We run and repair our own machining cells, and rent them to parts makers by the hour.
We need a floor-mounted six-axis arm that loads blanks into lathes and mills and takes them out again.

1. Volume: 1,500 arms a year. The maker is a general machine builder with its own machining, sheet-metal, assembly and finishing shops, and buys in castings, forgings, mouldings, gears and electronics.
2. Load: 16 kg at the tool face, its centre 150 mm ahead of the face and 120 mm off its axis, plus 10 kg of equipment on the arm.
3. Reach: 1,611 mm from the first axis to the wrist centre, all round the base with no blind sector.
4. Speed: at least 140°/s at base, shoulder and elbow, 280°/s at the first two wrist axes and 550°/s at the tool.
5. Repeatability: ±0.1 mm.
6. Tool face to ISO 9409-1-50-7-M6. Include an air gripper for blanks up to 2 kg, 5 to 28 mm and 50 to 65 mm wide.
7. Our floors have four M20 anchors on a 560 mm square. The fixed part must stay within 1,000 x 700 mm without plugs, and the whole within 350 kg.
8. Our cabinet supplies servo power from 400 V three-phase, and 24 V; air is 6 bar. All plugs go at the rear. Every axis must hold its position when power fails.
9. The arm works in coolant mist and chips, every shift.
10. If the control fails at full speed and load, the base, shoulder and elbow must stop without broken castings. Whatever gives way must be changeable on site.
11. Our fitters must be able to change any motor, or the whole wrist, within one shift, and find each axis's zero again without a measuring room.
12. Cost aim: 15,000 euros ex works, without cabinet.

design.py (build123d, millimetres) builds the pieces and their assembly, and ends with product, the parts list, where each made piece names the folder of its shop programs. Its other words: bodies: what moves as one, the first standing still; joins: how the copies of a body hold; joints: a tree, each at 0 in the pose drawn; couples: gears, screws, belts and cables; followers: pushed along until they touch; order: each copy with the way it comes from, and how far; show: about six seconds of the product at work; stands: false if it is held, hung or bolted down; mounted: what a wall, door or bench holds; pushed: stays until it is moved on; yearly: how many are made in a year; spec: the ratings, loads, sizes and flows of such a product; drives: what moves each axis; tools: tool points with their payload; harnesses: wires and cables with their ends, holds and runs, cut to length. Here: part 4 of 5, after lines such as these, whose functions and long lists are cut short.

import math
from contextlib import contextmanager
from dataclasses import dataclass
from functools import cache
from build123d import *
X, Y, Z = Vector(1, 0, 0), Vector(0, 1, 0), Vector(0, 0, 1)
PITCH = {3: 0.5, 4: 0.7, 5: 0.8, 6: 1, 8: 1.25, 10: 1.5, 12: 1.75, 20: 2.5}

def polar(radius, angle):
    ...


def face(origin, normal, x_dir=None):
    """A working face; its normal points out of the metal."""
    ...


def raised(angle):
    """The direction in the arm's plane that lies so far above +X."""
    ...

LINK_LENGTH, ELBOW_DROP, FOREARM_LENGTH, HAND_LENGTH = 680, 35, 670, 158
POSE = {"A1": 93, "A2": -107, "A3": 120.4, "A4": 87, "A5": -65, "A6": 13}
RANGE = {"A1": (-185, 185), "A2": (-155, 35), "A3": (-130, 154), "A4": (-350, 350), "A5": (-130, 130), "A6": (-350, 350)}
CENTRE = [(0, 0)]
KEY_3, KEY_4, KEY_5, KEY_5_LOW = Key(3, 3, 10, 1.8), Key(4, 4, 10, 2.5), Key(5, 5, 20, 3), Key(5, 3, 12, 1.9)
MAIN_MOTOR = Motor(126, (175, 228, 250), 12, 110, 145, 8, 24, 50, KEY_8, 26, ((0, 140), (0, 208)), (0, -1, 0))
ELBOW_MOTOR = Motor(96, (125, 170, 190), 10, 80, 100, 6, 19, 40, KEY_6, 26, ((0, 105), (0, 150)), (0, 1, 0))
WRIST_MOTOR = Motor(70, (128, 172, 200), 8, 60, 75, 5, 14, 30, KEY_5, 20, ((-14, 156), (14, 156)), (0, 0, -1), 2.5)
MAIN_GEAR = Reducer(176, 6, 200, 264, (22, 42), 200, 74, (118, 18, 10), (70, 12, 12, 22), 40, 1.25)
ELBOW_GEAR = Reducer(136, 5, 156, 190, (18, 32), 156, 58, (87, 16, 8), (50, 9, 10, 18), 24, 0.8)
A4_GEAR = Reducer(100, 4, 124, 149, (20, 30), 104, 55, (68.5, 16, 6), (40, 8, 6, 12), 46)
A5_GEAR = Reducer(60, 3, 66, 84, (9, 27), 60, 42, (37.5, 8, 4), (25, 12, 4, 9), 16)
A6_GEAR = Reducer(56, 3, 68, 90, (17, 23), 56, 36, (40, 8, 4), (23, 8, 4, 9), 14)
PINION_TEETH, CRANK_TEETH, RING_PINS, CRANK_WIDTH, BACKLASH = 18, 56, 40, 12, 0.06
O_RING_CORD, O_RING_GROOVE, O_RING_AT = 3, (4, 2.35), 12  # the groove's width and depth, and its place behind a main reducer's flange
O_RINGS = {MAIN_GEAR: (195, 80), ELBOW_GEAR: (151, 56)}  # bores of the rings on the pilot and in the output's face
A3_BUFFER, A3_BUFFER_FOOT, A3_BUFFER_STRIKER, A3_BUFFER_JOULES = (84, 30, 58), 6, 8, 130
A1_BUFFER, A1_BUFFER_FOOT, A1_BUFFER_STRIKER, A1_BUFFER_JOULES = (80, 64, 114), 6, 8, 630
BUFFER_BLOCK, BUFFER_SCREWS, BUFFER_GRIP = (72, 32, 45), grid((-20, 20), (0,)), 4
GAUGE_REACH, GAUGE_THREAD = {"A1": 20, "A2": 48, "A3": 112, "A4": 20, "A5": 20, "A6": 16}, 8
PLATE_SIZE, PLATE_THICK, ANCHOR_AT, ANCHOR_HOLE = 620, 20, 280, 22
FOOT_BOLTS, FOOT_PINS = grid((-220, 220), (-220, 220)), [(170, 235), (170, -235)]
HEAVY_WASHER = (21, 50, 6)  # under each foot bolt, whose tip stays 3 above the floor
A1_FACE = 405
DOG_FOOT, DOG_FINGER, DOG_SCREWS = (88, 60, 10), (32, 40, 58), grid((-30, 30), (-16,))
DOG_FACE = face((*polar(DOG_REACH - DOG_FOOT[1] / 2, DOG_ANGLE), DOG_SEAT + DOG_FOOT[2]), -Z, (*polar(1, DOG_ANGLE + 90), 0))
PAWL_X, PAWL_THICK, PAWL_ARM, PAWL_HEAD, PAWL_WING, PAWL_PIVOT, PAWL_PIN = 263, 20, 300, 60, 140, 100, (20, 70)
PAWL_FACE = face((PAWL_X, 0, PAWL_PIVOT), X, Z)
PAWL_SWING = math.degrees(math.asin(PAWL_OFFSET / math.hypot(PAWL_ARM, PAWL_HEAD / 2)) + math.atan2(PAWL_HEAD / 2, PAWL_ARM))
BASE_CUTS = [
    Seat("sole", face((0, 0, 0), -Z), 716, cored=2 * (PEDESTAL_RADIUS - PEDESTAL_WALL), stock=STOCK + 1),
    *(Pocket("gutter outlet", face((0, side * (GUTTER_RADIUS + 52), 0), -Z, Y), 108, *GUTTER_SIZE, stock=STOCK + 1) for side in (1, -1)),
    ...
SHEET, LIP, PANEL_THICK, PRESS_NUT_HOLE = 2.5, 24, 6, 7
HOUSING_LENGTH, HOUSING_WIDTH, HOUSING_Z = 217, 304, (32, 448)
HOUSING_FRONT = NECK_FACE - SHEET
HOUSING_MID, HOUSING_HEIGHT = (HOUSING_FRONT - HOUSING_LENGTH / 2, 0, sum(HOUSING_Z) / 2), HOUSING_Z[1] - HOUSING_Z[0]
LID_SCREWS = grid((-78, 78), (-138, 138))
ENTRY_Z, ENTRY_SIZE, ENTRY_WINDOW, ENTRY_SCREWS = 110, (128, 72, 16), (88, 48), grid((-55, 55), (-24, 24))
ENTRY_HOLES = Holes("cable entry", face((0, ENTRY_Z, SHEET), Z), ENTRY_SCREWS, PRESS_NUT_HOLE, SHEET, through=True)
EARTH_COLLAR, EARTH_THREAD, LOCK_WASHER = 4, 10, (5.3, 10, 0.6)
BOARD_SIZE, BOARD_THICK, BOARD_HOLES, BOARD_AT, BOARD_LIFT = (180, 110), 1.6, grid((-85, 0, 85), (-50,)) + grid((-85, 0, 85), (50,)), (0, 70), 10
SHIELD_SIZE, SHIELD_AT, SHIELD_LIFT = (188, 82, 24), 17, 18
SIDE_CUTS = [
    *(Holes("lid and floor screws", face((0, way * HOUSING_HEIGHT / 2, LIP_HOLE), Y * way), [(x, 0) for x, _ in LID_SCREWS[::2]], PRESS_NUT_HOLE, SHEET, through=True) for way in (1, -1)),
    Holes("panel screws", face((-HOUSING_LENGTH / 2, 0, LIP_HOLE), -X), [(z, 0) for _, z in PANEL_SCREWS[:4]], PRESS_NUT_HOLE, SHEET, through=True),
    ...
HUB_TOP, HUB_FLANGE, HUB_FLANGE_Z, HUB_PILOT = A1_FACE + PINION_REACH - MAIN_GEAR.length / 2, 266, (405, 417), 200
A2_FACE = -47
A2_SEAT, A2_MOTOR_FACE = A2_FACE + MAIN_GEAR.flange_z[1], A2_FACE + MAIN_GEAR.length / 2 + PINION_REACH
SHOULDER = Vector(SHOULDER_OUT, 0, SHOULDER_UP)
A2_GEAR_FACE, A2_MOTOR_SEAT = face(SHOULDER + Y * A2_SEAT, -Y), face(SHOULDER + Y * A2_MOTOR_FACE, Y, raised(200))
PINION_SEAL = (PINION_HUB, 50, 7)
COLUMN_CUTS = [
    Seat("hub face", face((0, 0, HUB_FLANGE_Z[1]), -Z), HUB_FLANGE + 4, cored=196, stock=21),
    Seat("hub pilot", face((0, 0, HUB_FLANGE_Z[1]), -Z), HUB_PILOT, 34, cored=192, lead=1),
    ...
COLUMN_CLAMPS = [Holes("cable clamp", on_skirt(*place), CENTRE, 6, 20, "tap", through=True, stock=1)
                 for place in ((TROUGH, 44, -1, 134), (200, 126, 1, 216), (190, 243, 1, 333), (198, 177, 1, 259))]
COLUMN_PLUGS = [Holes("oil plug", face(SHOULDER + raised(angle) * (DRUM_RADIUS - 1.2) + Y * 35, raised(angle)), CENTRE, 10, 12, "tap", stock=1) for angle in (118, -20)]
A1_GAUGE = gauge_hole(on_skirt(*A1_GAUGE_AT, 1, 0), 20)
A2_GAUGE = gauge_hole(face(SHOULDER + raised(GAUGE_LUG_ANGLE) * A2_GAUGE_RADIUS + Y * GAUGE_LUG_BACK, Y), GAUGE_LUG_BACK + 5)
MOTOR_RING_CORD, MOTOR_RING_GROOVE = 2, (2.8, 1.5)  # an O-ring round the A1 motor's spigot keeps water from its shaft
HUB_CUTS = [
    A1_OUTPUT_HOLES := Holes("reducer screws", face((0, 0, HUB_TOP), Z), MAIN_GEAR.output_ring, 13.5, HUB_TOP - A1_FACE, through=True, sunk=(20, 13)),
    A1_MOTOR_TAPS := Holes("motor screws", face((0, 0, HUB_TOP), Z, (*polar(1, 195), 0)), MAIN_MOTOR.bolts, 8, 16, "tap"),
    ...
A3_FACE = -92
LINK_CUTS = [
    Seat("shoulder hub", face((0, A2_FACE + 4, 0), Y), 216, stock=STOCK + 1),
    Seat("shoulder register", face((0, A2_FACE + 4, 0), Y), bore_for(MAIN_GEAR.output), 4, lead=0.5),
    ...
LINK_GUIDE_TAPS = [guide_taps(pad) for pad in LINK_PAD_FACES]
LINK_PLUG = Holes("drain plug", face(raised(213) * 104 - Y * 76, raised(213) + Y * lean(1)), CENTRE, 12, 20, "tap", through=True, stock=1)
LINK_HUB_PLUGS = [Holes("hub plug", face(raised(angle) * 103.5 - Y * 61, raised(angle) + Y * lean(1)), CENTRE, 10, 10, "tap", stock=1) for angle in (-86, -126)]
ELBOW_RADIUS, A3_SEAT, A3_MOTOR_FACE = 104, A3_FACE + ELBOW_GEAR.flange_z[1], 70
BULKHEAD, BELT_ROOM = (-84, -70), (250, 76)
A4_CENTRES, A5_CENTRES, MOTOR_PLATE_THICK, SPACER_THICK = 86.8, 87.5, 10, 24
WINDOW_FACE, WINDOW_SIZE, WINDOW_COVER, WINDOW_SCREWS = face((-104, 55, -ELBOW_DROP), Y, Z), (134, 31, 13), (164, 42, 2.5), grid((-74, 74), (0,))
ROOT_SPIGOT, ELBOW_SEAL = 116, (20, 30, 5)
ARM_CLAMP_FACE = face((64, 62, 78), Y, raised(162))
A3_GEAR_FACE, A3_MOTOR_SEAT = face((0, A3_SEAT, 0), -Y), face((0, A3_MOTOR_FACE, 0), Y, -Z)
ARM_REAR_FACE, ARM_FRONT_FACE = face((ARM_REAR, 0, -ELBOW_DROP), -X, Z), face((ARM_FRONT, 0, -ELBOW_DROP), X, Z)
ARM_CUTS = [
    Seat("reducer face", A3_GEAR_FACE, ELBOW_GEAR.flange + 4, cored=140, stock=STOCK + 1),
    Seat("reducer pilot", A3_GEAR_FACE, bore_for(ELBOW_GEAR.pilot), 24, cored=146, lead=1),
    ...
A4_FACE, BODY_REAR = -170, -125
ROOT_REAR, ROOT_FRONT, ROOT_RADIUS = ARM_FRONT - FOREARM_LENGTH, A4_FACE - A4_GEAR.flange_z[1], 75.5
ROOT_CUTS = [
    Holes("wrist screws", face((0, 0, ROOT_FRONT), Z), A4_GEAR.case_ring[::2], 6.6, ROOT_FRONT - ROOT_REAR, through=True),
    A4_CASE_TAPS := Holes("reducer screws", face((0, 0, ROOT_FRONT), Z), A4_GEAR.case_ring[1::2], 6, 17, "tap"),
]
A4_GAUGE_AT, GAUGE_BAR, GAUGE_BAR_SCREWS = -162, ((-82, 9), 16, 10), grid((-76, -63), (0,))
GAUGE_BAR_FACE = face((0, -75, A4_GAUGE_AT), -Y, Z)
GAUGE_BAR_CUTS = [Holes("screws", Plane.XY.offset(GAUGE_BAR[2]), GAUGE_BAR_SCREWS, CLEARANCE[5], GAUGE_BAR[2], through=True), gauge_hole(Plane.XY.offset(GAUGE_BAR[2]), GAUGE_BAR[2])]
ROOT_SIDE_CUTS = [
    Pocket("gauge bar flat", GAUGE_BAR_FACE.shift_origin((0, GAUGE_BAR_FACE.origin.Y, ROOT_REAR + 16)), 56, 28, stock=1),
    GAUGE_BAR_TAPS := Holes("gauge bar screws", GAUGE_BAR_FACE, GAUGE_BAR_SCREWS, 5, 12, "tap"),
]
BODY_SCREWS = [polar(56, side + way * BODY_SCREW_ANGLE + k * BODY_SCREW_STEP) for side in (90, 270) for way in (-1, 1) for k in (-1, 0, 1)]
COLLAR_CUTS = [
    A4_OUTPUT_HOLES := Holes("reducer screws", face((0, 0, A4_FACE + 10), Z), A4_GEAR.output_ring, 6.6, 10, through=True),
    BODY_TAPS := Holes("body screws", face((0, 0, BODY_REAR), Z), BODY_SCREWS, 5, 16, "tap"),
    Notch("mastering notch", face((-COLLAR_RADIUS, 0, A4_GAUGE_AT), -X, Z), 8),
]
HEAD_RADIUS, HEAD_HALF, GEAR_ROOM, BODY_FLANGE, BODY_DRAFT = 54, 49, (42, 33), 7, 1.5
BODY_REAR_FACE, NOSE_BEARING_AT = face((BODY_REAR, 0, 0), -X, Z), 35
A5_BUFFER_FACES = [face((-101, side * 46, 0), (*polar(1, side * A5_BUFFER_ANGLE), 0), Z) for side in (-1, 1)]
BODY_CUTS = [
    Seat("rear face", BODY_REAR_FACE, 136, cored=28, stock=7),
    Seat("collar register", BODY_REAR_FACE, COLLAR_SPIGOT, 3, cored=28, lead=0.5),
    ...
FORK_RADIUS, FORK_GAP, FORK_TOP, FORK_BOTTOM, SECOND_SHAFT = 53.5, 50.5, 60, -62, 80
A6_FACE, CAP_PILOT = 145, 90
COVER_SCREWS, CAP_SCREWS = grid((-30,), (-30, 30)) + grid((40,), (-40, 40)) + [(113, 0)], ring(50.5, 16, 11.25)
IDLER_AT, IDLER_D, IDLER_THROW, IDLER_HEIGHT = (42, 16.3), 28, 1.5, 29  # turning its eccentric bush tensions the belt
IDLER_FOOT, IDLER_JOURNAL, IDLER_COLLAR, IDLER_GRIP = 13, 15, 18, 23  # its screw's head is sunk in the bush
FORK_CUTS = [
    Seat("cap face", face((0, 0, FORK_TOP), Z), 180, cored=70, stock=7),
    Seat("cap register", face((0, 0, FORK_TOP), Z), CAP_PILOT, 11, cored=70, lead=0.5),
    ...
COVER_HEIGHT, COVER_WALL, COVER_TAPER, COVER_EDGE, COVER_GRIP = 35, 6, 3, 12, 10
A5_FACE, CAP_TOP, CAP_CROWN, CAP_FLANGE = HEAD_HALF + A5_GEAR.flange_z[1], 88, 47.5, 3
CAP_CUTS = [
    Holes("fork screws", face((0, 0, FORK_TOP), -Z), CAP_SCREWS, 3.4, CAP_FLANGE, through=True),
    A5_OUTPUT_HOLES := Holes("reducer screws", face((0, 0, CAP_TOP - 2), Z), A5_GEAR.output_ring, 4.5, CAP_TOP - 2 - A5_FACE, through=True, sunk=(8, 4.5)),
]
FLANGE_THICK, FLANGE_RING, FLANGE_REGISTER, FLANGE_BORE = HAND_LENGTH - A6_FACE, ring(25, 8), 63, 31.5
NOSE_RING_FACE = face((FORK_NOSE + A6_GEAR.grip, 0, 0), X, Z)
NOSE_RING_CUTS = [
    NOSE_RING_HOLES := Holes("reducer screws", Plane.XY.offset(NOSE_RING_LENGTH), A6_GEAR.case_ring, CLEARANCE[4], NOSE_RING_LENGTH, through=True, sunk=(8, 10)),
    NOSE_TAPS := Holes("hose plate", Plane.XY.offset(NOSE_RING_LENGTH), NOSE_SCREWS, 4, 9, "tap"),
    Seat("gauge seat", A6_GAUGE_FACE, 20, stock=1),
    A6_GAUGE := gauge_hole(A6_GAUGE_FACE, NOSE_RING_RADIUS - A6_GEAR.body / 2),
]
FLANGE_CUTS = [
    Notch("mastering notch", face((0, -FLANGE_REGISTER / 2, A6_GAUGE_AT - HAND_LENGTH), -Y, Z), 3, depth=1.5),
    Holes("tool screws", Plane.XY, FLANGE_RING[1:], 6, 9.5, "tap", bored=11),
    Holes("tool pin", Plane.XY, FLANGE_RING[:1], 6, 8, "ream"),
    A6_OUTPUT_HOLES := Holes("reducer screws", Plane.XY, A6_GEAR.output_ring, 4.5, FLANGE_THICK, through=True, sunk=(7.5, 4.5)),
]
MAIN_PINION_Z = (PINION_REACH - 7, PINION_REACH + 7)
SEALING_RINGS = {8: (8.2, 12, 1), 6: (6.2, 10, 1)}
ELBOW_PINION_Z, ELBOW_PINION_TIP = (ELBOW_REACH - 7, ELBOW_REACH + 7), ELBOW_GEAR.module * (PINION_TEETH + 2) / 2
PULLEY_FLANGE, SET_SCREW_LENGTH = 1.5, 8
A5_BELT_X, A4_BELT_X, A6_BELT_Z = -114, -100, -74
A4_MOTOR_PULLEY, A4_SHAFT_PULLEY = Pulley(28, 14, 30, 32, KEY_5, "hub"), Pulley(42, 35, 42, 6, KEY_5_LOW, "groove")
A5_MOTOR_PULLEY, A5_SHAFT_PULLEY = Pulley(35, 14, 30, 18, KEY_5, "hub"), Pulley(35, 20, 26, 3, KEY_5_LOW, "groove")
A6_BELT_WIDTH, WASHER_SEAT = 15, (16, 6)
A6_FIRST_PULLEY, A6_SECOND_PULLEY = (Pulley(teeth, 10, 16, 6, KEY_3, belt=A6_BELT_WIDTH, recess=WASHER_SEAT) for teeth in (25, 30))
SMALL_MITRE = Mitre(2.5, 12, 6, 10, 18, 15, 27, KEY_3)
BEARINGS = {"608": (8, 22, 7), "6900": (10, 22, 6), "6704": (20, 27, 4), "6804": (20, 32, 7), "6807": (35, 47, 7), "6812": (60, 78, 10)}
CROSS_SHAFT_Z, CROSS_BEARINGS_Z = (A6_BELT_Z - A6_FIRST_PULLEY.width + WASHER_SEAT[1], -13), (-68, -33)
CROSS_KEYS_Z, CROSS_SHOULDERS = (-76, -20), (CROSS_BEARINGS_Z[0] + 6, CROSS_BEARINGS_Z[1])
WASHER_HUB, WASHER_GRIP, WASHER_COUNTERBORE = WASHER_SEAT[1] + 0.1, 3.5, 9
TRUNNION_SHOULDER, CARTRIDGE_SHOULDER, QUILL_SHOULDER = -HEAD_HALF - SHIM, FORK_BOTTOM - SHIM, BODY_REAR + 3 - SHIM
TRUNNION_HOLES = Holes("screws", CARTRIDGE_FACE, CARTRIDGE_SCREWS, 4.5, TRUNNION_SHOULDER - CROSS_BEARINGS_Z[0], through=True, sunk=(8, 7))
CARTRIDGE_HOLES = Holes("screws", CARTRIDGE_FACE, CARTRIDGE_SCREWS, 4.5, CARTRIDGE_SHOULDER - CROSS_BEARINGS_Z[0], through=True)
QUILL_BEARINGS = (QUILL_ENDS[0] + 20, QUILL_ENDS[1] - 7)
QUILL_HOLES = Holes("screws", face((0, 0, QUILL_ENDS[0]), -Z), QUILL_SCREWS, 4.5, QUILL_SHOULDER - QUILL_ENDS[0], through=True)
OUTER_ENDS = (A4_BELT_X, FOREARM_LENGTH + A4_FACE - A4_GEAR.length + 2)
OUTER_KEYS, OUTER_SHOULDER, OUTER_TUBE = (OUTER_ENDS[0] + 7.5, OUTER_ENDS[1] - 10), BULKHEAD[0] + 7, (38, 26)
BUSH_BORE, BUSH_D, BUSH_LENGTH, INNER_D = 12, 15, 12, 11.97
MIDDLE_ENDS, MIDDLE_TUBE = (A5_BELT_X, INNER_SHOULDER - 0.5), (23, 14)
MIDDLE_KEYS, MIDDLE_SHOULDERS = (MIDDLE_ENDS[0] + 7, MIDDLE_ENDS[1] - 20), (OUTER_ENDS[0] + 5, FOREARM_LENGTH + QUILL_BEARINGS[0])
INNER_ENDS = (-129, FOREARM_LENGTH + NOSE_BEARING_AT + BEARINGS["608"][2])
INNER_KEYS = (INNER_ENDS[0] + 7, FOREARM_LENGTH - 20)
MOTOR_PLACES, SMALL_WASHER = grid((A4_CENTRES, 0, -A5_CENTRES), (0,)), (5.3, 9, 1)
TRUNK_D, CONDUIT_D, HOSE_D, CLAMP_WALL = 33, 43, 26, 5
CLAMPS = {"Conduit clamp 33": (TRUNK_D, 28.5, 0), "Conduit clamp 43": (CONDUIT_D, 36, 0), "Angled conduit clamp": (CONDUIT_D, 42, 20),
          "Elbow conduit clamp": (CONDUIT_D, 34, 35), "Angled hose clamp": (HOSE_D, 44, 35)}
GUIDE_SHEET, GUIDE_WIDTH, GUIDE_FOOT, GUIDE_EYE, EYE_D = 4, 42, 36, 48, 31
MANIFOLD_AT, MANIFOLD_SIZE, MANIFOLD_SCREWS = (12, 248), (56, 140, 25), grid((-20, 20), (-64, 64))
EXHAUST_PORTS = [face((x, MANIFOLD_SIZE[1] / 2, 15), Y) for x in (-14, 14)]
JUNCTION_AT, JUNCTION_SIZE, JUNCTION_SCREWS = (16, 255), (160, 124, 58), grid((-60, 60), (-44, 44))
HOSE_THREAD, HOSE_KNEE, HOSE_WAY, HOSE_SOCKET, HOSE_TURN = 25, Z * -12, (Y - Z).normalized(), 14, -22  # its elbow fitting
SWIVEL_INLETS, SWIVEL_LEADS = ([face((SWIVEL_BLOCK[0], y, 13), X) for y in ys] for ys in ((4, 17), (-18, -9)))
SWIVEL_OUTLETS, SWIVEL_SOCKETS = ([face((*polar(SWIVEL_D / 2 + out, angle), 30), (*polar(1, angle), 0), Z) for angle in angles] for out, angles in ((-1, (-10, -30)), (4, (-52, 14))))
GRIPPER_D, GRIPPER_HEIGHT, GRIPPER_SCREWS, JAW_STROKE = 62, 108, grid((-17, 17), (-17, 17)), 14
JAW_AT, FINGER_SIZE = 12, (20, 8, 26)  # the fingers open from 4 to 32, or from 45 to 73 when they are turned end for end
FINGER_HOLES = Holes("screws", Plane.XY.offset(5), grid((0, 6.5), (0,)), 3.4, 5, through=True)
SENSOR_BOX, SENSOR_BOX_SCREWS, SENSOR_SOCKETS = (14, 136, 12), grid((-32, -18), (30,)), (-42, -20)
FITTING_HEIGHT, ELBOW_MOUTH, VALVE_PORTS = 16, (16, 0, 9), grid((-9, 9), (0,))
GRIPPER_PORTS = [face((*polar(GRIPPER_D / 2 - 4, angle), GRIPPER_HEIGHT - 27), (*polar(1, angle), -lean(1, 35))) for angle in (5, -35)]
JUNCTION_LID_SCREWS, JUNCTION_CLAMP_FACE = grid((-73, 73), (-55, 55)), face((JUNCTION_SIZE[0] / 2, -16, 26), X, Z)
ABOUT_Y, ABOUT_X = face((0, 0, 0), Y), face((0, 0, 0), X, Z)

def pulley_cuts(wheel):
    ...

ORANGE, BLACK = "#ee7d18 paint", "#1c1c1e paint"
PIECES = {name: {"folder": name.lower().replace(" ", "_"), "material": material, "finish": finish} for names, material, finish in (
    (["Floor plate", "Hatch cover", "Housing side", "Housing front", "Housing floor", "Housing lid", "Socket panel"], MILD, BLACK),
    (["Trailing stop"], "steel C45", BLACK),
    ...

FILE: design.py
def thread(d, start, end, male=False, pitch=None):
    return {"male": male, "d": d, "pitch": pitch or PITCH[d], "from": list(start), "to": list(end)}


def tapped(points, d, start, end):
    return [thread(d, (x, y, start), (x, y, end)) for x, y in points]


def buy(name, sold_as, finish="steel", grams=None, threads=(), **words):
    PIECES[name] = {"bought": sold_as, "finish": finish, **({"grams": grams} if grams else {}), **({"threads": list(threads)} if threads else {}), **words}
    return name


# The screw rings of the reducers and the wrist are painted with the robot; the screws in the column's tub are plated
SCREW_FINISH = {**dict.fromkeys(((10, 40), (12, 35), (10, 30), (8, 30), (6, 70), (6, 25), (5, 22), (4, 14), (3, 12)), ORANGE), (12, 40): "zinc steel"}

MOTORS = {"Main": MAIN_MOTOR, "Elbow": ELBOW_MOTOR, "Wrist": WRIST_MOTOR}
for size, rating, weights in (("Main", "2.8 kW 11 Nm 7.5 A", (8300, 2300, 700, 2700)), ("Elbow", "1.4 kW 4 Nm 3.4 A", (3300, 1100, 350, 1050)),
                              ("Wrist", "0.6 kW 1.9 Nm 1.8 A, slotted flange,", (2000, 650, 250, 600))):
    motor = MOTORS[size]
    for part, grams in zip(("stator", "brake", "resolver", "rotor"), weights):
        centre = tapped(CENTRE, motor.bolt, -motor.shaft_length, 19 - motor.shaft_length) if part == "rotor" and size != "Wrist" else ()
        buy(f"{size} motor {part}", f"AC servo motor 400 V {rating} with 24 V brake, resolver and winding temperature sensor", "steel" if part == "rotor" else BLACK, grams, centre)

REDUCERS = {"Main": MAIN_GEAR, "Elbow": ELBOW_GEAR, "A4": A4_GEAR, "A5": A5_GEAR, "A6": A6_GEAR}
for size, sold_as, weights in (
    ("Main", "two-stage cycloidal reducer 1100 Nm, 40 pins, with angular-contact main bearings", (6500, 10500, 520, 60)),
    ("Elbow", "two-stage cycloidal reducer 410 Nm, 40 pins, with angular-contact main bearings", (3300, 4500, 190, 35)),
    ("A4", "hollow strain wave reducer size 32, 50:1, 99 Nm, with cross-roller bearing", (1900, 800, 420, 20)),
    ("A5", "cycloidal reducer size 80, 41:1, 75 Nm, with cross-roller bearing", (780, 330, 130, 5)),
    ("A6", "precision planetary flange gearbox size 64, 20:1, 40 Nm, backlash under 1 arcmin, with output bearing", (520, 250, 90, 5)),
):
    gear = REDUCERS[size]
    buy(f"{size} reducer case", sold_as, "steel" if size == "A5" else ORANGE, weights[0])
    buy(f"{size} reducer output", sold_as, "steel", weights[1], tapped(gear.output_ring, gear.taps[2], 0, gear.taps[3]))
    buy(f"{size} reducer {'crank' if gear.module else 'input'}", sold_as, "steel", weights[2])
    buy(f"{size} reducer seal", sold_as, "black rubber", weights[3], material="rubber FKM")

for number, sizes in BEARINGS.items():
    for part in ("inner", "outer"):
        buy(f"Bearing {number} {part} ring", "deep-groove ball bearing {}-2RS C3, {} x {} x {}".format(number if len(number) == 3 else f"61{number[1:]}", *sizes))
KEYS = {key: buy(f"Key {key.width}x{key.height}", f"parallel key DIN 6885 {key.width} x {key.height} x {key.length}") for key in (KEY_3, KEY_5_LOW)}
for name, (bore, _, slope) in CLAMPS.items():
    buy(name, f"hinged aluminium conduit support for {bore} mm" + " with an angled foot" * bool(slope), "aluminium" if "Elbow" in name else BLACK, material="aluminium")
buy("Hose elbow", f"45 degree conduit fitting M{HOSE_THREAD} x 1.5 for {HOSE_D} mm corrugated hose", "black plastic", threads=[thread(HOSE_THREAD, (0, 0, 0), (0, 0, 10), True, 1.5)], material="PA6")
buy("Hose elbow nut", f"lock nut M{HOSE_THREAD} x 1.5", "black plastic", threads=[thread(HOSE_THREAD, (0, 0, 0), (0, 0, 5), pitch=1.5)], material="PA6")
buy("Main pinion seal", "radial lip seal DIN 3760 {} x {} x {}".format(*PINION_SEAL), "black rubber", material="rubber FKM")
buy("Elbow pinion seal", "radial lip seal DIN 3760 {} x {} x {}".format(*ELBOW_SEAL), "black rubber", material="rubber FKM")
for bore in O_RINGS[MAIN_GEAR] + O_RINGS[ELBOW_GEAR]:
    buy(f"O-ring {bore}", f"ORING {bore}x{O_RING_CORD}", "black rubber", material="rubber FKM")
buy("Sealing cap", "bore sealing cap 22 x 4", ORANGE, material="rubber NBR")
buy("A4 belt", "toothed belt HTD 350-5M-9 of axis 4", "black rubber", 13, material="rubber CR")
buy("A5 belt", "toothed belt HTD 350-5M-9 of axis 5", "black rubber", 13, material="rubber CR")
buy("A6 belt", f"toothed belt HTD 310-5M-{A6_BELT_WIDTH}", "black rubber", 19, material="rubber CR")
buy("Shaft coupling", "rigid keyed shaft coupling 14 to 10", grams=120, threads=[thread(5, (-13, 0, 12), (-7, 0, 12))])
for part in ("bush", "roller"):
    buy(f"Idler {part}", f"ball-bearing tension roller {IDLER_D} x {A6_FIRST_PULLEY.width} on an eccentric bush")
buy("Shaft bush", f"sintered bronze bush {BUSH_BORE} x {BUSH_D} x {BUSH_LENGTH}", "bronze", material="bronze")
for size, (_, outside, thick) in SEALING_RINGS.items():
    buy(f"Sealing ring {size}", f"copper sealing washer DIN 7603 A {size} x {outside} x {thick}", "copper", material="copper")
buy("Spacer ring", "bearing spacer ring 20 x 22 x 2")
buy("Motor washer", "small washer ISO 7092 M5", "zinc steel")
buy("Wrist washer", "small washer ISO 7092 M5, 300 HV", ORANGE)
buy("Manifold washer", "washer ISO 7089 M4", "zinc steel")
buy("End washer", "large washer ISO 7093 M4", "zinc steel")
buy("Set screw", f"ISO4026 M5x{SET_SCREW_LENGTH}", "blackened steel")
buy("Pulley set screw", f"ISO4026 M4x{SET_SCREW_LENGTH}", "blackened steel")
buy("Earth stud", "earth stud M5 with collar", "brass", threads=[thread(5, (0, 0, 0), (0, 0, -EARTH_THREAD), True), thread(5, (0, 0, EARTH_COLLAR), (0, 0, 14), True)])
buy("Press nut", "knurled press-in nut M5 for sheet", "zinc steel", threads=tapped(CENTRE, 5, 0.1 - SHEET, 3.8))
buy("Lock washer", "serrated lock washer DIN 6798 A 5.3", "zinc steel")
buy("Earth nut", "ISO4032 M5", "zinc steel")
buy("Grommet", "push-in cable grommet 4 x 9", "black rubber", material="rubber EPDM")
buy("Hose grommet", f"slit grommet for {HOSE_D} mm corrugated hose", "black rubber", material="rubber EPDM")
buy("Foot bolt", "ISO4017 M20x45", "zinc steel")
buy("Foot washer", "ISO7089 M20", "zinc steel")

buy("Heavy washer", "hardened washer DIN 6340 {} x {} x {}".format(*HEAVY_WASHER), "zinc steel")
buy("Stop pin", "hardened oversize dowel pin {} s6 x {}".format(*PAWL_PIN))
buy("Base buffer", "polyurethane stop buffer {} x {} x {}, 92 Shore A, rated {} J, on a steel foot, with a steel striker plate of {} mm".format(*A1_BUFFER, A1_BUFFER_JOULES, A1_BUFFER_STRIKER),
    "black plastic", 1140)
buy("Buffer block", "polyurethane stop buffer {} x {} x {}, 92 Shore A, on a steel foot".format(*BUFFER_BLOCK), "black plastic", 180)
buy("Drain cap", "ribbed push-in cap for a 22 mm hole", "black plastic", material="HDPE")
buy("Cable entry", f"split cable entry frame with sealing insert for {TRUNK_D} mm, IP65", "black plastic", 140)
buy("Motor O-ring", f"ORING {MAIN_MOTOR.spigot}x{MOTOR_RING_CORD}", "black rubber", material="rubber FKM")
buy("Bore plug", "expander sealing plug 7 x 7")
# The m6 dowels are driven into H7 holes; both are drawn at their nominal size
buy("Locating pin", "ISO2338 12x30")
buy("Tool pin", "ISO2338 6x18")
buy("Oil plug", "screw plug M10 with sealant-coated thread", "blackened steel", threads=[thread(10, (0, 0, 0), (0, 0, -8), True)])
buy("Hub plug", "screw plug M10 in a lifting thread", ORANGE, threads=[thread(10, (0, 0, 0), (0, 0, -8), True)])
buy("Blanking plug", "blanking plug M12", "black plastic", threads=[thread(12, (0, 0, 0), (0, 0, -8), True)], material="PA6")
buy("Buffer", "polyurethane stop buffer {} x {} x {}, 92 Shore A, rated {} J, on a steel foot, with a steel striker plate of {} mm".format(*A3_BUFFER, A3_BUFFER_JOULES, A3_BUFFER_STRIKER),
    "black plastic", 380)
buy("Wrist buffer", "polyurethane stop buffer 20 x 3 with M6 stud", "black plastic", 5, [thread(6, (0, 0, 0), (0, 0, -8), True)])
for reach in GAUGE_REACH.values():
    buy(f"Gauge cartridge {reach}", f"mastering gauge cartridge M{GAUGE_THREAD} with cap and sprung pin, reach {reach}", "zinc steel", threads=[thread(GAUGE_THREAD, (0, 0, 0), (0, 0, -7), True)])
for length in (BOARD_LIFT, SHIELD_LIFT):
    buy(f"Spacer M3x{length}", f"hexagon spacer M3 x {length}, male and female", "brass", threads=[thread(3, (0, 0, 0), (0, 0, -6), True), *tapped(CENTRE, 3, length, length - 7)])
buy("Motor socket", "heavy-duty panel socket size 16 B, 40 contacts and leading PE, 500 V 16 A, with an earth and screen frame of 16 terminals", "grey paint", 260)
buy("Round socket", "M23 flange socket, 12 contacts", "zinc steel", 55)
buy("Air union", "bulkhead push-in union 8 mm", "zinc steel", 30, [thread(16, (0, 0, 0), (0, 0, -16), True, 1)])
buy("Union nut", "lock nut M16 x 1", "zinc steel", threads=[thread(16, (0, 0, 0), (0, 0, 5), pitch=1)])
buy("Supply fitting", "push-in fitting M10 for 8 mm tube", "brass", threads=[thread(10, (0, 0, 0), (0, 0, -5), True, 1)])
buy("Air fitting", "push-in fitting M5 for 6 mm tube", "zinc steel", threads=[thread(5, (0, 0, 0), (0, 0, -5), True)])
buy("Elbow fitting", "push-in swivel elbow M5 for 6 mm tube", "brass", threads=[thread(5, (0, 0, 0), (0, 0, -5), True)])
VALVE_UNIT = "valve manifold, four stations, with one 5/2 double-solenoid valve 24 V 2.5 W"
buy("Valve manifold", VALVE_UNIT, "aluminium", 430, [thread(10, (0, MANIFOLD_SIZE[1] / 2, 15), (0, MANIFOLD_SIZE[1] / 2 - 9, 15), pitch=1),
                                                     *(thread(5, port.origin, port.origin - Y * 7) for port in EXHAUST_PORTS)])
buy("Silencer", "sintered bronze exhaust silencer M5", "brass", threads=[thread(5, (0, 0, 0), (0, 0, -5), True)])
buy("Valve", VALVE_UNIT, "#e8e6dc paint", 110, tapped(VALVE_PORTS, 5, 30, 22))
buy("Solenoid", VALVE_UNIT, "black plastic", 70)
buy("Blanking plate", VALVE_UNIT, "black plastic", 12)
buy("Junction box", "junction box 160 x 124 with terminal strip and glands", "#d9d8d0 paint", 480,
    [*tapped(JUNCTION_LID_SCREWS, 4, JUNCTION_SIZE[2], JUNCTION_SIZE[2] - 12), thread(6, JUNCTION_CLAMP_FACE.origin, JUNCTION_CLAMP_FACE.origin - X * 10)])
buy("Junction lid", "lid of the junction box", "#d9d8d0 paint", 150)
buy("Sensor box", "passive M8 sensor distributor 24 V", "black plastic", 110, tapped(SENSOR_BOX_SCREWS, 4, 0, 7))
for part, grams, ports in (("stator", 130, SWIVEL_INLETS), ("rotor", 330, SWIVEL_OUTLETS)):
    buy(f"Feed-through {part}", "rotary feed-through for flange ISO 9409-1-50, two air passages 10 bar, six slip rings 24 V 1 A", "black anodised aluminium", grams,
        [thread(5, port.origin, port.origin - port.z_dir * 8) for port in ports])
GRIPPER_UNIT = "air cylinder with parallel gripper jaws on a rack and pinion, 6 bar 400 N, two jaw sensors, closing spring 150 N at each jaw"
buy("Gripper cylinder", GRIPPER_UNIT, BLACK, 380, tapped(GRIPPER_SCREWS, 5, 0, 12) + [thread(5, port.origin, port.origin - port.z_dir * 8) for port in GRIPPER_PORTS])
buy("Gripper guide", GRIPPER_UNIT, "aluminium", 140)
buy("Gripper jaw", GRIPPER_UNIT, "steel", 28, tapped([(JAW_AT + x, y) for x, y in FINGER_HOLES.points], 3, GRIPPER_HEIGHT + 4, GRIPPER_HEIGHT - 3))

# ---------------------------------------------------------------- the links as they stand

COLUMN = Pos(0, 0, PLATE_THICK)
BASE = COLUMN * Rot(0, 0, POSE["A1"])
LINK = COLUMN * Pos(SHOULDER) * Rot(0, POSE["A2"], 0)
ARM = LINK * Pos(LINK_LENGTH, 0, 0) * Rot(0, POSE["A3"], 0)
WRIST = ARM * Pos(FOREARM_LENGTH, 0, -ELBOW_DROP) * Rot(90 - POSE["A4"], 0, 0)
HAND = WRIST * Rot(0, 0, -POSE["A5"])
TOOL = HAND * Pos(HAND_LENGTH, 0, 0) * Rot(-POSE["A6"], 0, 0) * ABOUT_X.location
FLIP = Rot(180, 0, 0)

PLACES, JOINS, JOINTS, COUPLES, ORDER = {}, [], [], [], []
BODIES = {"base": []}
BENCHES = [ORDER]


def point(frame, *at):
    return [round(v, 3) for v in (frame * Pos(Vector(*at))).position]


def heading(frame, way):
    return [round(v, 6) for v in ((frame * Pos(Vector(way))).position - frame.position).normalized()]


def up(z):
    return Pos(0, 0, z)


def register(piece, body, place):
    PLACES.setdefault(piece, []).append(place)
    BODIES.setdefault(body, []).append(name := f"{piece}-{len(PLACES[piece])}")
    return name


def put_unit(parts, way=Z, travel=60):
    """One step of the assembly: (piece, body, place) come from way, as the first of them sees it."""
    names = [register(*part) for part in parts]
    place = parts[0][2]
    move = {"path": [[v * leg.length for v in heading(place, leg)] for leg in way]} if isinstance(way, list) else {"from": heading(place, way), "travel": travel}
    BENCHES[-1].append({"put": names, **move})
    return names


def put(piece, body, place, way=Z, travel=60, pressed=None):
    name = put_unit([(piece, body, place)], way, travel)[0]
    if pressed:
        JOINS.append([name, pressed, "press"])
    return name


@contextmanager
def aside(name, frame, way, travel):
    """A group that is built on the bench and then brought in."""
    BENCHES.append([])
    yield
    steps = BENCHES.pop()
    BENCHES[-1] += [{"group": name, "steps": steps}, {"put": ["@" + name], "from": heading(frame, way), "travel": travel}]


def screw_in(d, length, body, frame, points, lift=0, approach=None):
    """approach: for a screw at (x, y), the moves that take it on out of the machine once it is clear of its hole."""
    piece = buy(f"Screw M{d}x{length}", f"ISO4762 M{d}x{length}", SCREW_FINISH.get((d, length), "blackened steel"))
    if approach is None:
        return put_unit([(piece, body, frame * Pos(x, y, lift)) for x, y in points], travel=length + 8)
    return [put(piece, body, frame * Pos(x, y, lift), [Z * (length + 2), *approach(x, y)]) for x, y in points]


def radially(x, y):
    return [Vector(x, y).normalized() * 200]


def screw_into(taps, length, body, frame, grip, **words):
    return screw_in(taps.d, length, body, frame * taps.face.location, taps.points, grip, **words)


def screw_through(holes, d, length, body, frame, **words):
    return screw_in(d, length, body, frame * holes.face.location, holes.points, -holes.sunk[1] if holes.sunk else 0, **words)


def hinge(name, on, moves, frame, way=Z, **words):
    JOINTS.append({"name": name, "type": "hinge", "on": on, "moves": moves, "at": point(frame), "axis": heading(frame, way), **words})


def axis(name, on, moves, frame, way):
    hinge(name, on, moves, frame, way, range=[limit - POSE[name] for limit in RANGE[name]])


def couple(follows, drive, follower, driver, **words):
    COUPLES.append({"follows": follows, "drive": drive, "between": [follower, driver], **words})


def bearing(number, place, housing, shaft, way=Z, travel=40):
    """housing, shaft: the body of each ring, and the copy that it is pressed to unless it slides."""
    rings = put_unit([(f"Bearing {number} outer ring", housing[0], place), (f"Bearing {number} inner ring", shaft[0], place)], way, travel)
    JOINS.extend([name, seat, "press"] for name, (_, seat) in zip(rings, (housing, shaft)) if seat)


def key(size, body, frame, shaft_d, z, way=Z):
    return put(KEYS[size], body, frame * size.on(shaft_d, z), way, 12)


def servo(size, body, place, rotor_body, rotor_place):
    return put_unit([*((f"{size} motor {part}", body, place) for part in ("stator", "brake", "resolver")), (f"{size} motor rotor", rotor_body, rotor_place)])


def reducer_parts(size, place, fixed, turning, output_place=None):
    return [(f"{size} reducer case", fixed, place), (f"{size} reducer output", turning, output_place or place), (f"{size} reducer seal", fixed, place * up(REDUCERS[size].nose))]


def main_reducer(name, size, place, output_place, fixed, turning):
    gear = REDUCERS[size]
    cranks = [output_place * Rot(0, 0, 120 * k) * Pos(gear.crank_radius, 0, gear.length / 2) * Rot(0, 0, 180 / CRANK_TEETH) for k in range(3)]
    parts = reducer_parts(size, place, fixed, turning, output_place) + [(f"{size} reducer crank", f"{name} crank {k + 1}", at) for k, at in enumerate(cranks)]
    with aside(f"{name} reducer", place, -Z, 160):
        names = put_unit(parts)
        put(f"O-ring {O_RINGS[gear][0]}", fixed, place * up(gear.flange_z[1] + O_RING_AT))
        put(f"O-ring {O_RINGS[gear][1]}", turning, output_place * up(O_RING_GROOVE[1] / 2), -Z)
    for copy, (_, body, at) in zip(names[3:], parts[3:]):
        hinge(body, turning, body, at)
        couple(body, name, copy, names[0], ratio=RING_PINS if name == "A3" else -RING_PINS, unit=True)
    return names[3]


def main_motor(name, size, body, seat, output_place, crank):
    """The motor gets its pinion on the bench; the pinion then slides into mesh with the three crank gears."""
    motor = MOTORS[size]
    rotor = face(seat.position, heading(seat, Z), heading(output_place, X)).location
    tip, end_screw, flange_screw = (MAIN_PINION_Z[1], 45, 25) if size == "Main" else (ELBOW_PINION_Z[1], 110, 20)
    with aside(f"{name} motor", seat, Z, 320):
        servo(size, body, seat, f"{name} rotor", rotor)
        gear = put(f"{size} pinion", f"{name} rotor", rotor * FLIP)
        put(f"Sealing ring {motor.bolt}", f"{name} rotor", rotor * FLIP * up(tip))
        screw_in(motor.bolt, end_screw, f"{name} rotor", rotor * FLIP, CENTRE, tip + SEALING_RINGS[motor.bolt][2])
    screw_in(motor.bolt, flange_screw, body, seat, motor.bolts, motor.flange)
    hinge(f"{name} rotor", body, f"{name} rotor", seat)
    if name == "A1":
        couple("A1 rotor", "A1 crank 1", gear, crank, ratio=CRANK_TEETH / PINION_TEETH)
    else:
        couple(f"{name} rotor", name, gear, crank, ratio=(1 + RING_PINS * CRANK_TEETH / PINION_TEETH) * (-1 if name == "A3" else 1), planet=True)


def clamp(piece, body, place, way=Z):
    name, (_, height, slope) = put(piece, body, place, way, 12), CLAMPS[piece]
    screw_in(6, 12, body, place, CENTRE, 4)
    return {"by": name, "at": point(place, 0, 0, height), "along": heading(place, raised(slope))}


def earth_point(name, body, seat):
    """The seat is masked in painting; one serrated washer bites into it, and another locks the nut on the lugs."""
    put("Lock washer", body, seat)
    place = seat * up(LOCK_WASHER[2])
    EARTHS[name] = put("Earth stud", body, place), place
    put("Lock washer", body, place * up(EARTH_COLLAR + 1))
    put("Earth nut", body, place * up(EARTH_COLLAR + 1 + LOCK_WASHER[2]))


def bond(length, frame, points, lift):
    """M5 screws of the cable housing; their serrated washers cut the coating and earth each panel."""
    put_unit([("Lock washer", "base", frame * Pos(x, y, lift)) for x, y in points], travel=10)
    screw_in(5, length, "base", frame, points, lift + LOCK_WASHER[2])


def gauge(name, body, frame, hole):
    put(f"Gauge cartridge {GAUGE_REACH[name]}", body, frame * hole.face.location, travel=GAUGE_REACH[name] + 4)


def hose_guide(body, frame, taps):
    place = frame * taps.face.location
    name = put("Hose guide", body, place, travel=20)
    screw_into(taps, 10 if taps.through else 12, body, frame, GUIDE_SHEET)
    grommet = put("Hose grommet", body, place * face((-GUIDE_SHEET, 0, GUIDE_EYE), X).location, travel=9, pressed=name)
    return {"by": grommet, "at": point(place, -GUIDE_SHEET / 2, 0, GUIDE_EYE), "along": heading(place, X)}


def hose_elbow(body, place, wall):
    name = put("Hose elbow", body, place, -Z, 20)
    put("Hose elbow nut", body, place * up(wall), travel=20)
    return {"by": name, "at": point(place, HOSE_KNEE + HOSE_WAY * HOSE_SOCKET), "along": heading(place, -HOSE_WAY)}


axis("A1", "base", "column", COLUMN * up(A1_FACE - 30), -Z)
axis("A2", "column", "link arm", LINK * Pos(0, A2_SEAT - 12, 0), Y)
axis("A3", "link arm", "arm", ARM * Pos(0, A3_SEAT - 10, 0), Y)
axis("A4", "arm", "wrist", WRIST * Pos(A4_FACE - 20, 0, 0), -X)
axis("A5", "wrist", "hand", WRIST, -Z)
axis("A6", "hand", "flange", HAND * Pos(A6_FACE - 14, 0, 0), -X)
HOLDS, EARTHS = {}, {}

# Every screw goes in with thread locker. The wrist's gear rooms are packed with grease, and its fixed faces closed with liquid gasket

# ---------------------------------------------------------------- assembly: base and cable housing

put("Floor plate", "base", BASE * up(-PLATE_THICK))
for x, y in FOOT_PINS:
    put("Locating pin", "base", BASE * Pos(x, y, -14), pressed="Floor plate-1")
put("Base", "base", BASE)
put("Oil plug", "base", BASE * BASE_PLUG_TAP.face.location, travel=140)
put("Drain cap", "base", BASE * DRAIN_ACCESS.face.location * up(0.5), pressed="Base-1")
put_unit([("Heavy washer", "base", BASE * at) for at in FOOT_HOLES.places()], travel=420)
put_unit([("Foot bolt", "base", BASE * at) for at in FOOT_HOLES.places(HEAVY_WASHER[2])], travel=440)
HOLDS["base"] = clamp("Conduit clamp 33", "base", BASE * BASE_CLAMP_TAP.face.location)

PAWL = BASE * PAWL_FACE.location
for taps in A1_BUFFER_TAPS:
    put("Base buffer", "base", BASE * taps.face.location)
    screw_into(taps, 16, "base", BASE, A1_BUFFER_FOOT, approach=lambda x, y: [Z * 440])
put("Trailing stop", "trailing stop", PAWL * Rot(0, 0, PAWL_SWING), Vector(polar(1, -PAWL_SWING)), 360)
put_unit([("Foot washer", "base", PAWL * up(z)) for z in (-3.5, PAWL_THICK + 0.5)], X, 420)
put("Stop pin", "base", BASE * PAWL_PIN_HOLE.face.location * up(-PAWL_PIN_HOLE.depth), travel=90, pressed="Base-1")
hinge("trailing stop", "base", "trailing stop", PAWL, range=[-2 * PAWL_SWING, 0])

HOUSING = BASE * Pos(HOUSING_MID)
PANEL = HOUSING * face((-HOUSING_LENGTH / 2, 0, 0), -X, -Y).location
BOARD = PANEL * face((*BOARD_AT, -BOARD_LIFT), -Z, -X).location
FRONT = BASE * face((HOUSING_FRONT, 0, 0), X, Y).location
ENTRY = BASE * face((HOUSING_FRONT, 0, ENTRY_Z), -X, -Y).location
# The housing's fixed seams and bend reliefs are closed with seam sealer
with aside("housing front", BASE, -X, 60):
    put("Housing front", "base", FRONT)
    for at in ENTRY_HOLES.places():
        put("Press nut", "base", FRONT * at, travel=10, pressed="Housing front-1")
earth_point("base", "base", BASE * BASE_EARTH.face.location * up(SHEET))
put("Cable entry", "base", ENTRY)
screw_in(5, 25, "base", ENTRY, ENTRY_SCREWS, ENTRY_SIZE[2])
with aside("cable housing", BASE, -X, 120):
    for side in (1, -1):
        wall = HOUSING * face((0, side * HOUSING_WIDTH / 2, 0), -Y * side).location
        with aside("left side" if side > 0 else "right side", wall, Y * side, 60):
            tray = put("Housing side", "base", wall)
            for holes in SIDE_CUTS[:3]:
                for at in holes.places(-SHEET):
                    put("Press nut", "base", wall * at * FLIP, travel=10, pressed=tray)
        if side > 0:
            put("Housing floor", "base", floor := HOUSING * FLIP * up(HOUSING_HEIGHT / 2))
    bond(10, floor, LID_SCREWS, SHEET)
screw_into(NECK_TAPS, 16, "base", BASE, 2 * SHEET, approach=lambda x, y: [X * -x / 2, Z * HOUSING_LENGTH])

# ---------------------------------------------------------------- assembly: axes 1 to 3

A1_OUTPUT, A1_MOTOR = COLUMN * up(A1_FACE) * FLIP, COLUMN * A1_MOTOR_TAPS.face.location
crank = main_reducer("A1", "Main", BASE * up(A1_FACE) * FLIP, A1_OUTPUT, "base", "column")
screw_into(A1_CASE_TAPS, 40, "base", BASE, MAIN_GEAR.grip)
with aside("column", COLUMN, Z, 200):
    put("Column", "column", COLUMN)
    with aside("column hub", COLUMN, -Z, 60):
        put("Column hub", "column", COLUMN)
        put("Bore plug", "column", COLUMN * HUB_OIL_WAY.face.location * up(-7.5), pressed="Column hub-1")
        put("Oil plug", "column", COLUMN * HUB_PLUG.face.location)
    screw_into(HUB_TAPS, 25, "column", COLUMN, HUB_FLANGE_Z[1] - HUB_FLANGE_Z[0])
    put("Main pinion seal", "column", COLUMN * up(HUB_TOP - 6) * FLIP, -Z, 320, pressed="Column hub-1")
    put("Stop dog", "column", COLUMN * DOG_FACE.location, -Z)
    screw_into(DOG_TAPS, 25, "column", COLUMN, DOG_FOOT[2])
    for name, piece, tap in zip(("skirt", "column fan", "column", "column hose"), ("Conduit clamp 33", "Conduit clamp 33", "Conduit clamp 43", "Angled hose clamp"), COLUMN_CLAMPS):
        HOLDS[name] = clamp(piece, "column", COLUMN * tap.face.location)
    for tap in COLUMN_PLUGS:
        put("Oil plug", "column", COLUMN * tap.face.location, travel=30)
    for taps in A2_BUFFER_TAPS:
        put("Buffer block", "column", COLUMN * taps.face.location, [Z * 30, X * -300])
        screw_into(taps, 16, "column", COLUMN, BUFFER_GRIP, approach=lambda x, y: [Z * 40, X * -300])
    gauge("A1", "column", COLUMN, A1_GAUGE)
    gauge("A2", "column", COLUMN, A2_GAUGE)
screw_through(A1_OUTPUT_HOLES, 12, 40, "column", COLUMN, approach=lambda x, y: [Z * A1_OUTPUT_HOLES.sunk[1], Vector(x, y) * -0.2, Z * 300])
put("Motor O-ring", "column", A1_MOTOR * up(-MOTOR_RING_GROOVE[1] / 2), travel=320)
main_motor("A1", "Main", "column", A1_MOTOR, A1_OUTPUT, crank)

A2_OUTPUT, A2_MOTOR = LINK * face((0, A2_FACE, 0), Y).location, COLUMN * A2_MOTOR_SEAT.location
crank = main_reducer("A2", "Main", COLUMN * face(SHOULDER + Y * A2_FACE, Y).location, A2_OUTPUT, "column", "link arm")
screw_into(A2_CASE_TAPS, 40, "column", COLUMN, MAIN_GEAR.grip)
put("Link arm", "link arm", LINK, -Y, 250)
screw_through(A2_OUTPUT_HOLES, 12, 35, "link arm", LINK)
put("Main pinion seal", "column", A2_MOTOR * up(-6) * FLIP, -Z, pressed="Column-1")
main_motor("A2", "Main", "column", A2_MOTOR, A2_OUTPUT, crank)
put("Blanking plug", "link arm", LINK * LINK_PLUG.face.location, travel=20)
for tap in LINK_HUB_PLUGS:
    put("Hub plug", "link arm", LINK * tap.face.location, travel=20)
for taps in A3_BUFFER_TAPS:
    put("Buffer", "link arm", LINK * taps.face.location, taps.face.to_local_coords(taps.face.origin + Y))
    screw_into(taps, 16, "link arm", LINK, A3_BUFFER_FOOT, approach=lambda x, y: [Z * 80])

A3_OUTPUT, A3_MOTOR = LINK * face((LINK_LENGTH, A3_FACE, 0), Y).location, ARM * A3_MOTOR_SEAT.location
with aside("arm", ARM, Y, 250):
    put("Arm housing", "arm", ARM)
    put("Elbow pinion seal", "arm", ARM * A3_GEAR_FACE.offset(-34).location, pressed="Arm housing-1")
    crank = main_reducer("A3", "Elbow", ARM * face((0, A3_FACE, 0), Y).location, A3_OUTPUT, "arm", "link arm")
    screw_into(A3_CASE_TAPS, 30, "arm", ARM, ELBOW_GEAR.grip)
    put("Oil plug", "arm", ARM * ARM_PLUG.face.location)
    gauge("A3", "arm", ARM, A3_GAUGE)
screw_through(A3_OUTPUT_HOLES, 10, 30, "link arm", LINK)
put("Oil plug", "link arm", LINK * LINK_FILLER.face.location, travel=80)
main_motor("A3", "Elbow", "arm", A3_MOTOR, A3_OUTPUT, crank)

# ---------------------------------------------------------------- assembly: the wrist, built on a bench with its three shafts

WRIST_LINE = WRIST * ABOUT_X.location
ROOT_LINE = ARM * Pos(FOREARM_LENGTH, 0, -ELBOW_DROP) * ABOUT_X.location
SHAFT_LINE = WRIST_LINE * up(-FOREARM_LENGTH)
CROSS_LINES = [frame * Rot(0, 0, 180 / SMALL_MITRE.teeth) for frame in (WRIST, HAND * Pos(SECOND_SHAFT, 0, 0))]


def cross_shaft(k, cartridge, shoulder, body, frame):
    """A cartridge with its bearings, shaft, bevel gear and shim."""
    line, turning = CROSS_LINES[k - 1], f"cross shaft {k}"
    with aside(turning, frame, -Z, 90):
        seats = (body, put(cartridge, body, frame)), (turning, f"Cross shaft-{k}")
        bearing("6900", line * up(CROSS_BEARINGS_Z[0]), *seats, -Z)
        shaft = put("Cross shaft", turning, line, Z, 90)
        bearing("6900", line * up(CROSS_BEARINGS_Z[1]), *seats)
        for z in CROSS_KEYS_Z:
            key(KEY_3, turning, line, 10, z)
        gear = put("A6 bevel gear", turning, line, pressed=shaft)
        put("Cartridge shim", body, frame * up(shoulder))
    hinge(turning, body, turning, line * up(-48))
    return gear

with aside("wrist", ARM, X, 620):
    put("Wrist body", "wrist", WRIST)
    # Both bevel gears are pressed home on the bench, and go in with the quill
    with aside("quill", WRIST, -X, 180):
        seats = ("wrist", put("Shaft quill", "wrist", WRIST_LINE)), ("A5 shaft", "A5 shaft-1")
        bearing("6804", WRIST_LINE * up(QUILL_BEARINGS[0]), *seats, -Z)
        put("A5 shaft", "A5 shaft", SHAFT_LINE, -Z, 130)
        put("Quill spacer", "A5 shaft", WRIST_LINE, travel=90)
        bearing("6804", WRIST_LINE * up(QUILL_BEARINGS[1]), *seats)
        key(KEY_5_LOW, "A5 shaft", SHAFT_LINE, 20, MIDDLE_KEYS[1])
        put("A5 driving bevel", "A5 shaft", WRIST_LINE, pressed="A5 shaft-1")
        put("Shaft bush", "A5 shaft", SHAFT_LINE * up(MIDDLE_ENDS[1]), pressed="A5 shaft-1")
        with aside("inner shaft", WRIST, X, 860):
            put("A6 shaft", "A6 shaft", SHAFT_LINE)
            key(KEY_3, "A6 shaft", SHAFT_LINE, 10, INNER_KEYS[1])
            first_gear = put("A6 bevel gear", "A6 shaft", WRIST_LINE, travel=80, pressed="A6 shaft-1")
        key(KEY_3, "A6 shaft", SHAFT_LINE, 10, INNER_KEYS[0])
        put("Quill shim", "wrist", WRIST_LINE * up(QUILL_SHOULDER), travel=180)
    screw_through(QUILL_HOLES, 4, 12, "wrist", WRIST_LINE)
    bearing("608", WRIST_LINE * up(NOSE_BEARING_AT), ("wrist", "Wrist body-1"), ("A6 shaft", "A6 shaft-1"))
    put("End washer", "A6 shaft", SHAFT_LINE * up(INNER_ENDS[1]))
    screw_in(4, 8, "A6 shaft", SHAFT_LINE, CENTRE, INNER_ENDS[1] + 1)
    put("Sealing cap", "wrist", WRIST_LINE * up(HEAD_RADIUS - 4.5), pressed="Wrist body-1")

    with aside("wrist root", ARM, -X, 720):
        put("Wrist root", "arm", ROOT_LINE)
        a4_output = WRIST_LINE * up(A4_FACE) * FLIP
        put_unit(reducer_parts("A4", ROOT_LINE * up(A4_FACE) * FLIP, "arm", "wrist", a4_output) + [("A4 reducer input", "A4 shaft", a4_output)], -Z, 90)
        screw_into(A4_CASE_TAPS, 25, "arm", ROOT_LINE, A4_GEAR.grip)
        put("Wrist collar", "wrist", WRIST_LINE)
        screw_through(A4_OUTPUT_HOLES, 6, 20, "wrist", WRIST_LINE)
    # The head is still bare, and a long ball-ended driver passes it at under 10 degrees
    for (x, y), place in zip(BODY_SCREWS, BODY_TAPS.places(BODY_FLANGE)):
        put("Wrist washer", "wrist", WRIST_LINE * place, [Z * 3, *radially(x, y)])
    screw_into(BODY_TAPS, 22, "wrist", WRIST_LINE, BODY_FLANGE + SMALL_WASHER[2], approach=radially)

    put("Tilting housing", "hand", HAND, X, 160)
    bearing("6812", WRIST * up(FORK_BOTTOM), ("hand", "Tilting housing-1"), ("wrist", None), -Z)  # it floats on the trunnion; the reducer locates the hand
    second_gear = cross_shaft(1, "Trunnion", TRUNNION_SHOULDER, "wrist", WRIST)
    screw_through(TRUNNION_HOLES, 4, 20, "wrist", WRIST)
    with aside("A5 reducer", WRIST, Z, 90):
        a5_input = WRIST * FLIP
        put_unit(reducer_parts("A5", WRIST * up(A5_FACE) * FLIP, "wrist", "hand", HAND * up(A5_FACE) * FLIP) + [("A5 reducer input", "A5 input", a5_input * up(-A5_FACE))])
        put("A5 driven bevel", "A5 input", a5_input, pressed="A5 reducer input-1")
    screw_into(A5_CASE_TAPS, 25, "wrist", WRIST, A5_GEAR.grip)
    put("Wrist cap", "hand", HAND)
    screw_through(A5_OUTPUT_HOLES, 4, 14, "hand", HAND)
    screw_into(CAP_TAPS, 12, "hand", HAND, CAP_FLANGE)

    third_gear = cross_shaft(2, "Bearing cartridge", CARTRIDGE_SHOULDER, "hand", HAND * Pos(SECOND_SHAFT, 0, 0))
    screw_through(CARTRIDGE_HOLES, 4, 12, "hand", HAND * Pos(SECOND_SHAFT, 0, 0))
    with aside("A6 reducer", HAND, X, 80):
        a6_input = HAND * face((A6_FACE, 0, 0), -X, Z).location
        put_unit(reducer_parts("A6", a6_input, "hand", "flange", TOOL * up(-FLANGE_THICK) * FLIP) + [("A6 reducer input", "A6 input", a6_input)])
        fourth_gear = put("A6 bevel gear", "A6 input", a6_input * up(A6_FACE - SECOND_SHAFT), pressed="A6 reducer input-1")
    put("Nose ring", "hand", nose_ring := HAND * NOSE_RING_FACE.location)
    screw_through(NOSE_RING_HOLES, 4, 30, "hand", nose_ring)
    with aside("tool flange", TOOL, Z, 60):
        put("Tool flange", "flange", TOOL)
        put("Tool pin", "flange", TOOL * Pos(*FLANGE_RING[0], -8), pressed="Tool flange-1")
    screw_through(A6_OUTPUT_HOLES, 4, 16, "flange", TOOL)
    gauge("A6", "hand", nose_ring, A6_GAUGE)
    gauge("A5", "hand", HAND, A5_GAUGE)
    for k, wheel in ((1, "A6 first pulley"), (2, "A6 second pulley")):
        put(wheel, f"cross shaft {k}", CROSS_LINES[k - 1] * up(A6_BELT_Z) * FLIP, pressed=f"Cross shaft-{k}")
    put("A6 belt", "hand", HAND * up(A6_BELT_Z) * FLIP)
    idler = HAND * up(A6_BELT_Z) * FLIP * Pos(IDLER_AT)
    put_unit([("Idler bush", "hand", idler * up(A6_BELT_Z - FORK_BOTTOM)), ("Idler roller", "A6 idler", idler)])
    screw_into(IDLER_TAP, 30, "hand", HAND, IDLER_GRIP)
    hinge("A6 idler", "hand", "A6 idler", idler)
    for k, line in enumerate(CROSS_LINES, 1):
        put("Belt washer", f"cross shaft {k}", washer := line * up(CROSS_SHAFT_Z[0]) * FLIP)
        screw_in(4, 10, f"cross shaft {k}", washer, CENTRE, WASHER_GRIP)
    put("Belt cover", "hand", cover := HAND * up(FORK_BOTTOM) * FLIP)
    screw_in(4, 16, "hand", cover, COVER_SCREWS, COVER_GRIP)
    for place in A5_BUFFER_FACES:
        put("Wrist buffer", "wrist", WRIST * place.location, travel=14)
    put("Oil plug", "wrist", WRIST * HEAD_PLUG.places(-HEAD_PLUG.sunk[1])[0], travel=20)
    put("Gauge bar", "arm", gauge_bar := ROOT_LINE * GAUGE_BAR_FACE.location)
    screw_into(GAUGE_BAR_TAPS, 20, "arm", ROOT_LINE, GAUGE_BAR[2])
    gauge("A4", "arm", gauge_bar, GAUGE_BAR_CUTS[1])

    # Each of the two thin bearings is tight on one ring only
    with aside("outer shaft", ARM, -X, 620):
        put("A4 shaft", "A4 shaft", SHAFT_LINE)
        bearing("6807", SHAFT_LINE * up(BULKHEAD[0]), ("arm", None), ("A4 shaft", "A4 shaft-1"), -Z)
        bearing("6704", SHAFT_LINE * up(OUTER_ENDS[0] + 1), ("A4 shaft", "A4 shaft-1"), ("A5 shaft", None), -Z)
        for z in OUTER_KEYS:
            key(KEY_5_LOW, "A4 shaft", SHAFT_LINE, 35, z)
    put("Spacer ring", "A5 shaft", SHAFT_LINE * up(OUTER_ENDS[0] - 1), -Z)
    key(KEY_5_LOW, "A5 shaft", SHAFT_LINE, 20, MIDDLE_KEYS[0])
screw_into(WRIST_TAPS, 70, "arm", ARM, ROOT_FRONT - ROOT_REAR + A4_GEAR.grip, approach=radially)

# ---------------------------------------------------------------- assembly: belts and motors behind the elbow

BELT_LINE = ROOT_LINE * up(-FOREARM_LENGTH)
for name, wheel, belt_z, turn in (("A4", A4_SHAFT_PULLEY, A4_BELT_X, 0), ("A5", A5_SHAFT_PULLEY, A5_BELT_X, 180)):
    put(f"{name} shaft pulley", f"{name} shaft", place := SHAFT_LINE * up(belt_z + wheel.width) * FLIP)
    put("Pulley set screw", f"{name} shaft", place * pulley_cuts(wheel)[1].face.location * up(wheel.bore / 2 + SET_SCREW_LENGTH - wheel.tip))
    put(f"{name} belt", "arm", BELT_LINE * up(belt_z) * Rot(0, 0, turn), -Z)
MOTOR_PLATE = ARM * ARM_REAR_FACE.location
put("Motor plate", "arm", MOTOR_PLATE)
screw_into(MOTOR_PLATE_TAPS, 20, "arm", ARM, MOTOR_PLATE_THICK)
put("Motor spacer", "arm", MOTOR_PLATE * up(MOTOR_PLATE_THICK))
WRIST_MOTORS = {name: MOTOR_PLATE * Pos(x, y, MOTOR_PLATE_THICK + SPACER_THICK * (name == "A6")) * Rot(0, 0, 90) for name, (x, y) in zip(("A4", "A6", "A5"), MOTOR_PLACES)}
for name, wheel in (("A4", A4_MOTOR_PULLEY), ("A5", A5_MOTOR_PULLEY), ("A6", None)):
    seat, turning = WRIST_MOTORS[name], f"{name} rotor" if wheel else "A6 shaft"
    rotor = face(seat.position, heading(seat, Z), heading(SHAFT_LINE, X)).location
    with aside(f"{name} motor", seat, Z, 90):
        servo("Wrist", "arm", seat, turning, rotor)
        put(f"{name} motor pulley" if wheel else "Shaft coupling", turning, rotor * FLIP * up(4 + (wheel.back if wheel else 0)))
        put("Set screw", turning, rotor * FLIP * face((-15, 0, 12 if wheel else 16), -X).location)
    put_unit([("Motor washer", "arm", seat * Pos(x, y, WRIST_MOTOR.flange)) for x, y in WRIST_MOTOR.bolts], travel=210)
    screw_in(5, 16 if wheel else 40, "arm", seat, WRIST_MOTOR.bolts, WRIST_MOTOR.flange + SMALL_WASHER[2])
put("Window cover", "arm", ARM * WINDOW_FACE.location, travel=20)
screw_into(WINDOW_TAPS, 10, "arm", ARM, WINDOW_COVER[2])

for name, on, frame in (("A4 shaft", "arm", SHAFT_LINE * up(BULKHEAD[0])), ("A5 shaft", "wrist", WRIST_LINE * up(-78)), ("A6 shaft", "wrist", WRIST_LINE * up(NOSE_BEARING_AT)),
                        ("A4 rotor", "arm", WRIST_MOTORS["A4"] * FLIP), ("A5 rotor", "arm", WRIST_MOTORS["A5"] * FLIP),
                        ("A5 input", "wrist", a5_input * up(-HEAD_HALF)), ("A6 input", "hand", a6_input * up(28))):
    hinge(name, on, name, frame)
couple("A4 shaft", "A4", "A4 reducer input-1", "A4 reducer output-1", ratio=50, unit=True)
couple("A4 rotor", "A4 shaft", "A4 motor pulley-1", "A4 shaft pulley-1", belt="A4 belt-1")
couple("A5 input", "A5", "A5 reducer input-1", "A5 reducer output-1", ratio=-41, unit=True)
couple("A5 shaft", "A5 input", "A5 driving bevel-1", "A5 driven bevel-1", ratio=-1)
couple("A5 rotor", "A5 shaft", "A5 motor pulley-1", "A5 shaft pulley-1", belt="A5 belt-1")
couple("A6 input", "A6", "A6 reducer input-1", "A6 reducer output-1", ratio=20, unit=True)
couple("cross shaft 2", "A6 input", third_gear, fourth_gear, ratio=-1)
couple("cross shaft 1", "cross shaft 2", "A6 first pulley-1", "A6 second pulley-1", belt="A6 belt-1")
couple("A6 idler", "cross shaft 2", "Idler roller-1", "A6 second pulley-1", belt="A6 belt-1", crossed=True)
couple("A6 shaft", "cross shaft 1", first_gear, second_gear, ratio=-1)

# ---------------------------------------------------------------- assembly: clamps, valve box and gripper

HOLDS["lower scoop"] = clamp("Angled conduit clamp", "link arm", LINK * LINK_CLAMP_TAP.face.location, [Z * 9, X * 60, Z * 110])
HOLDS["arm"] = clamp("Elbow conduit clamp", "arm", ARM * ARM_CLAMP_FACE.location)
for name, taps in zip(("lower guide", "upper guide"), LINK_GUIDE_TAPS):
    HOLDS[name] = hose_guide("link arm", LINK, taps)
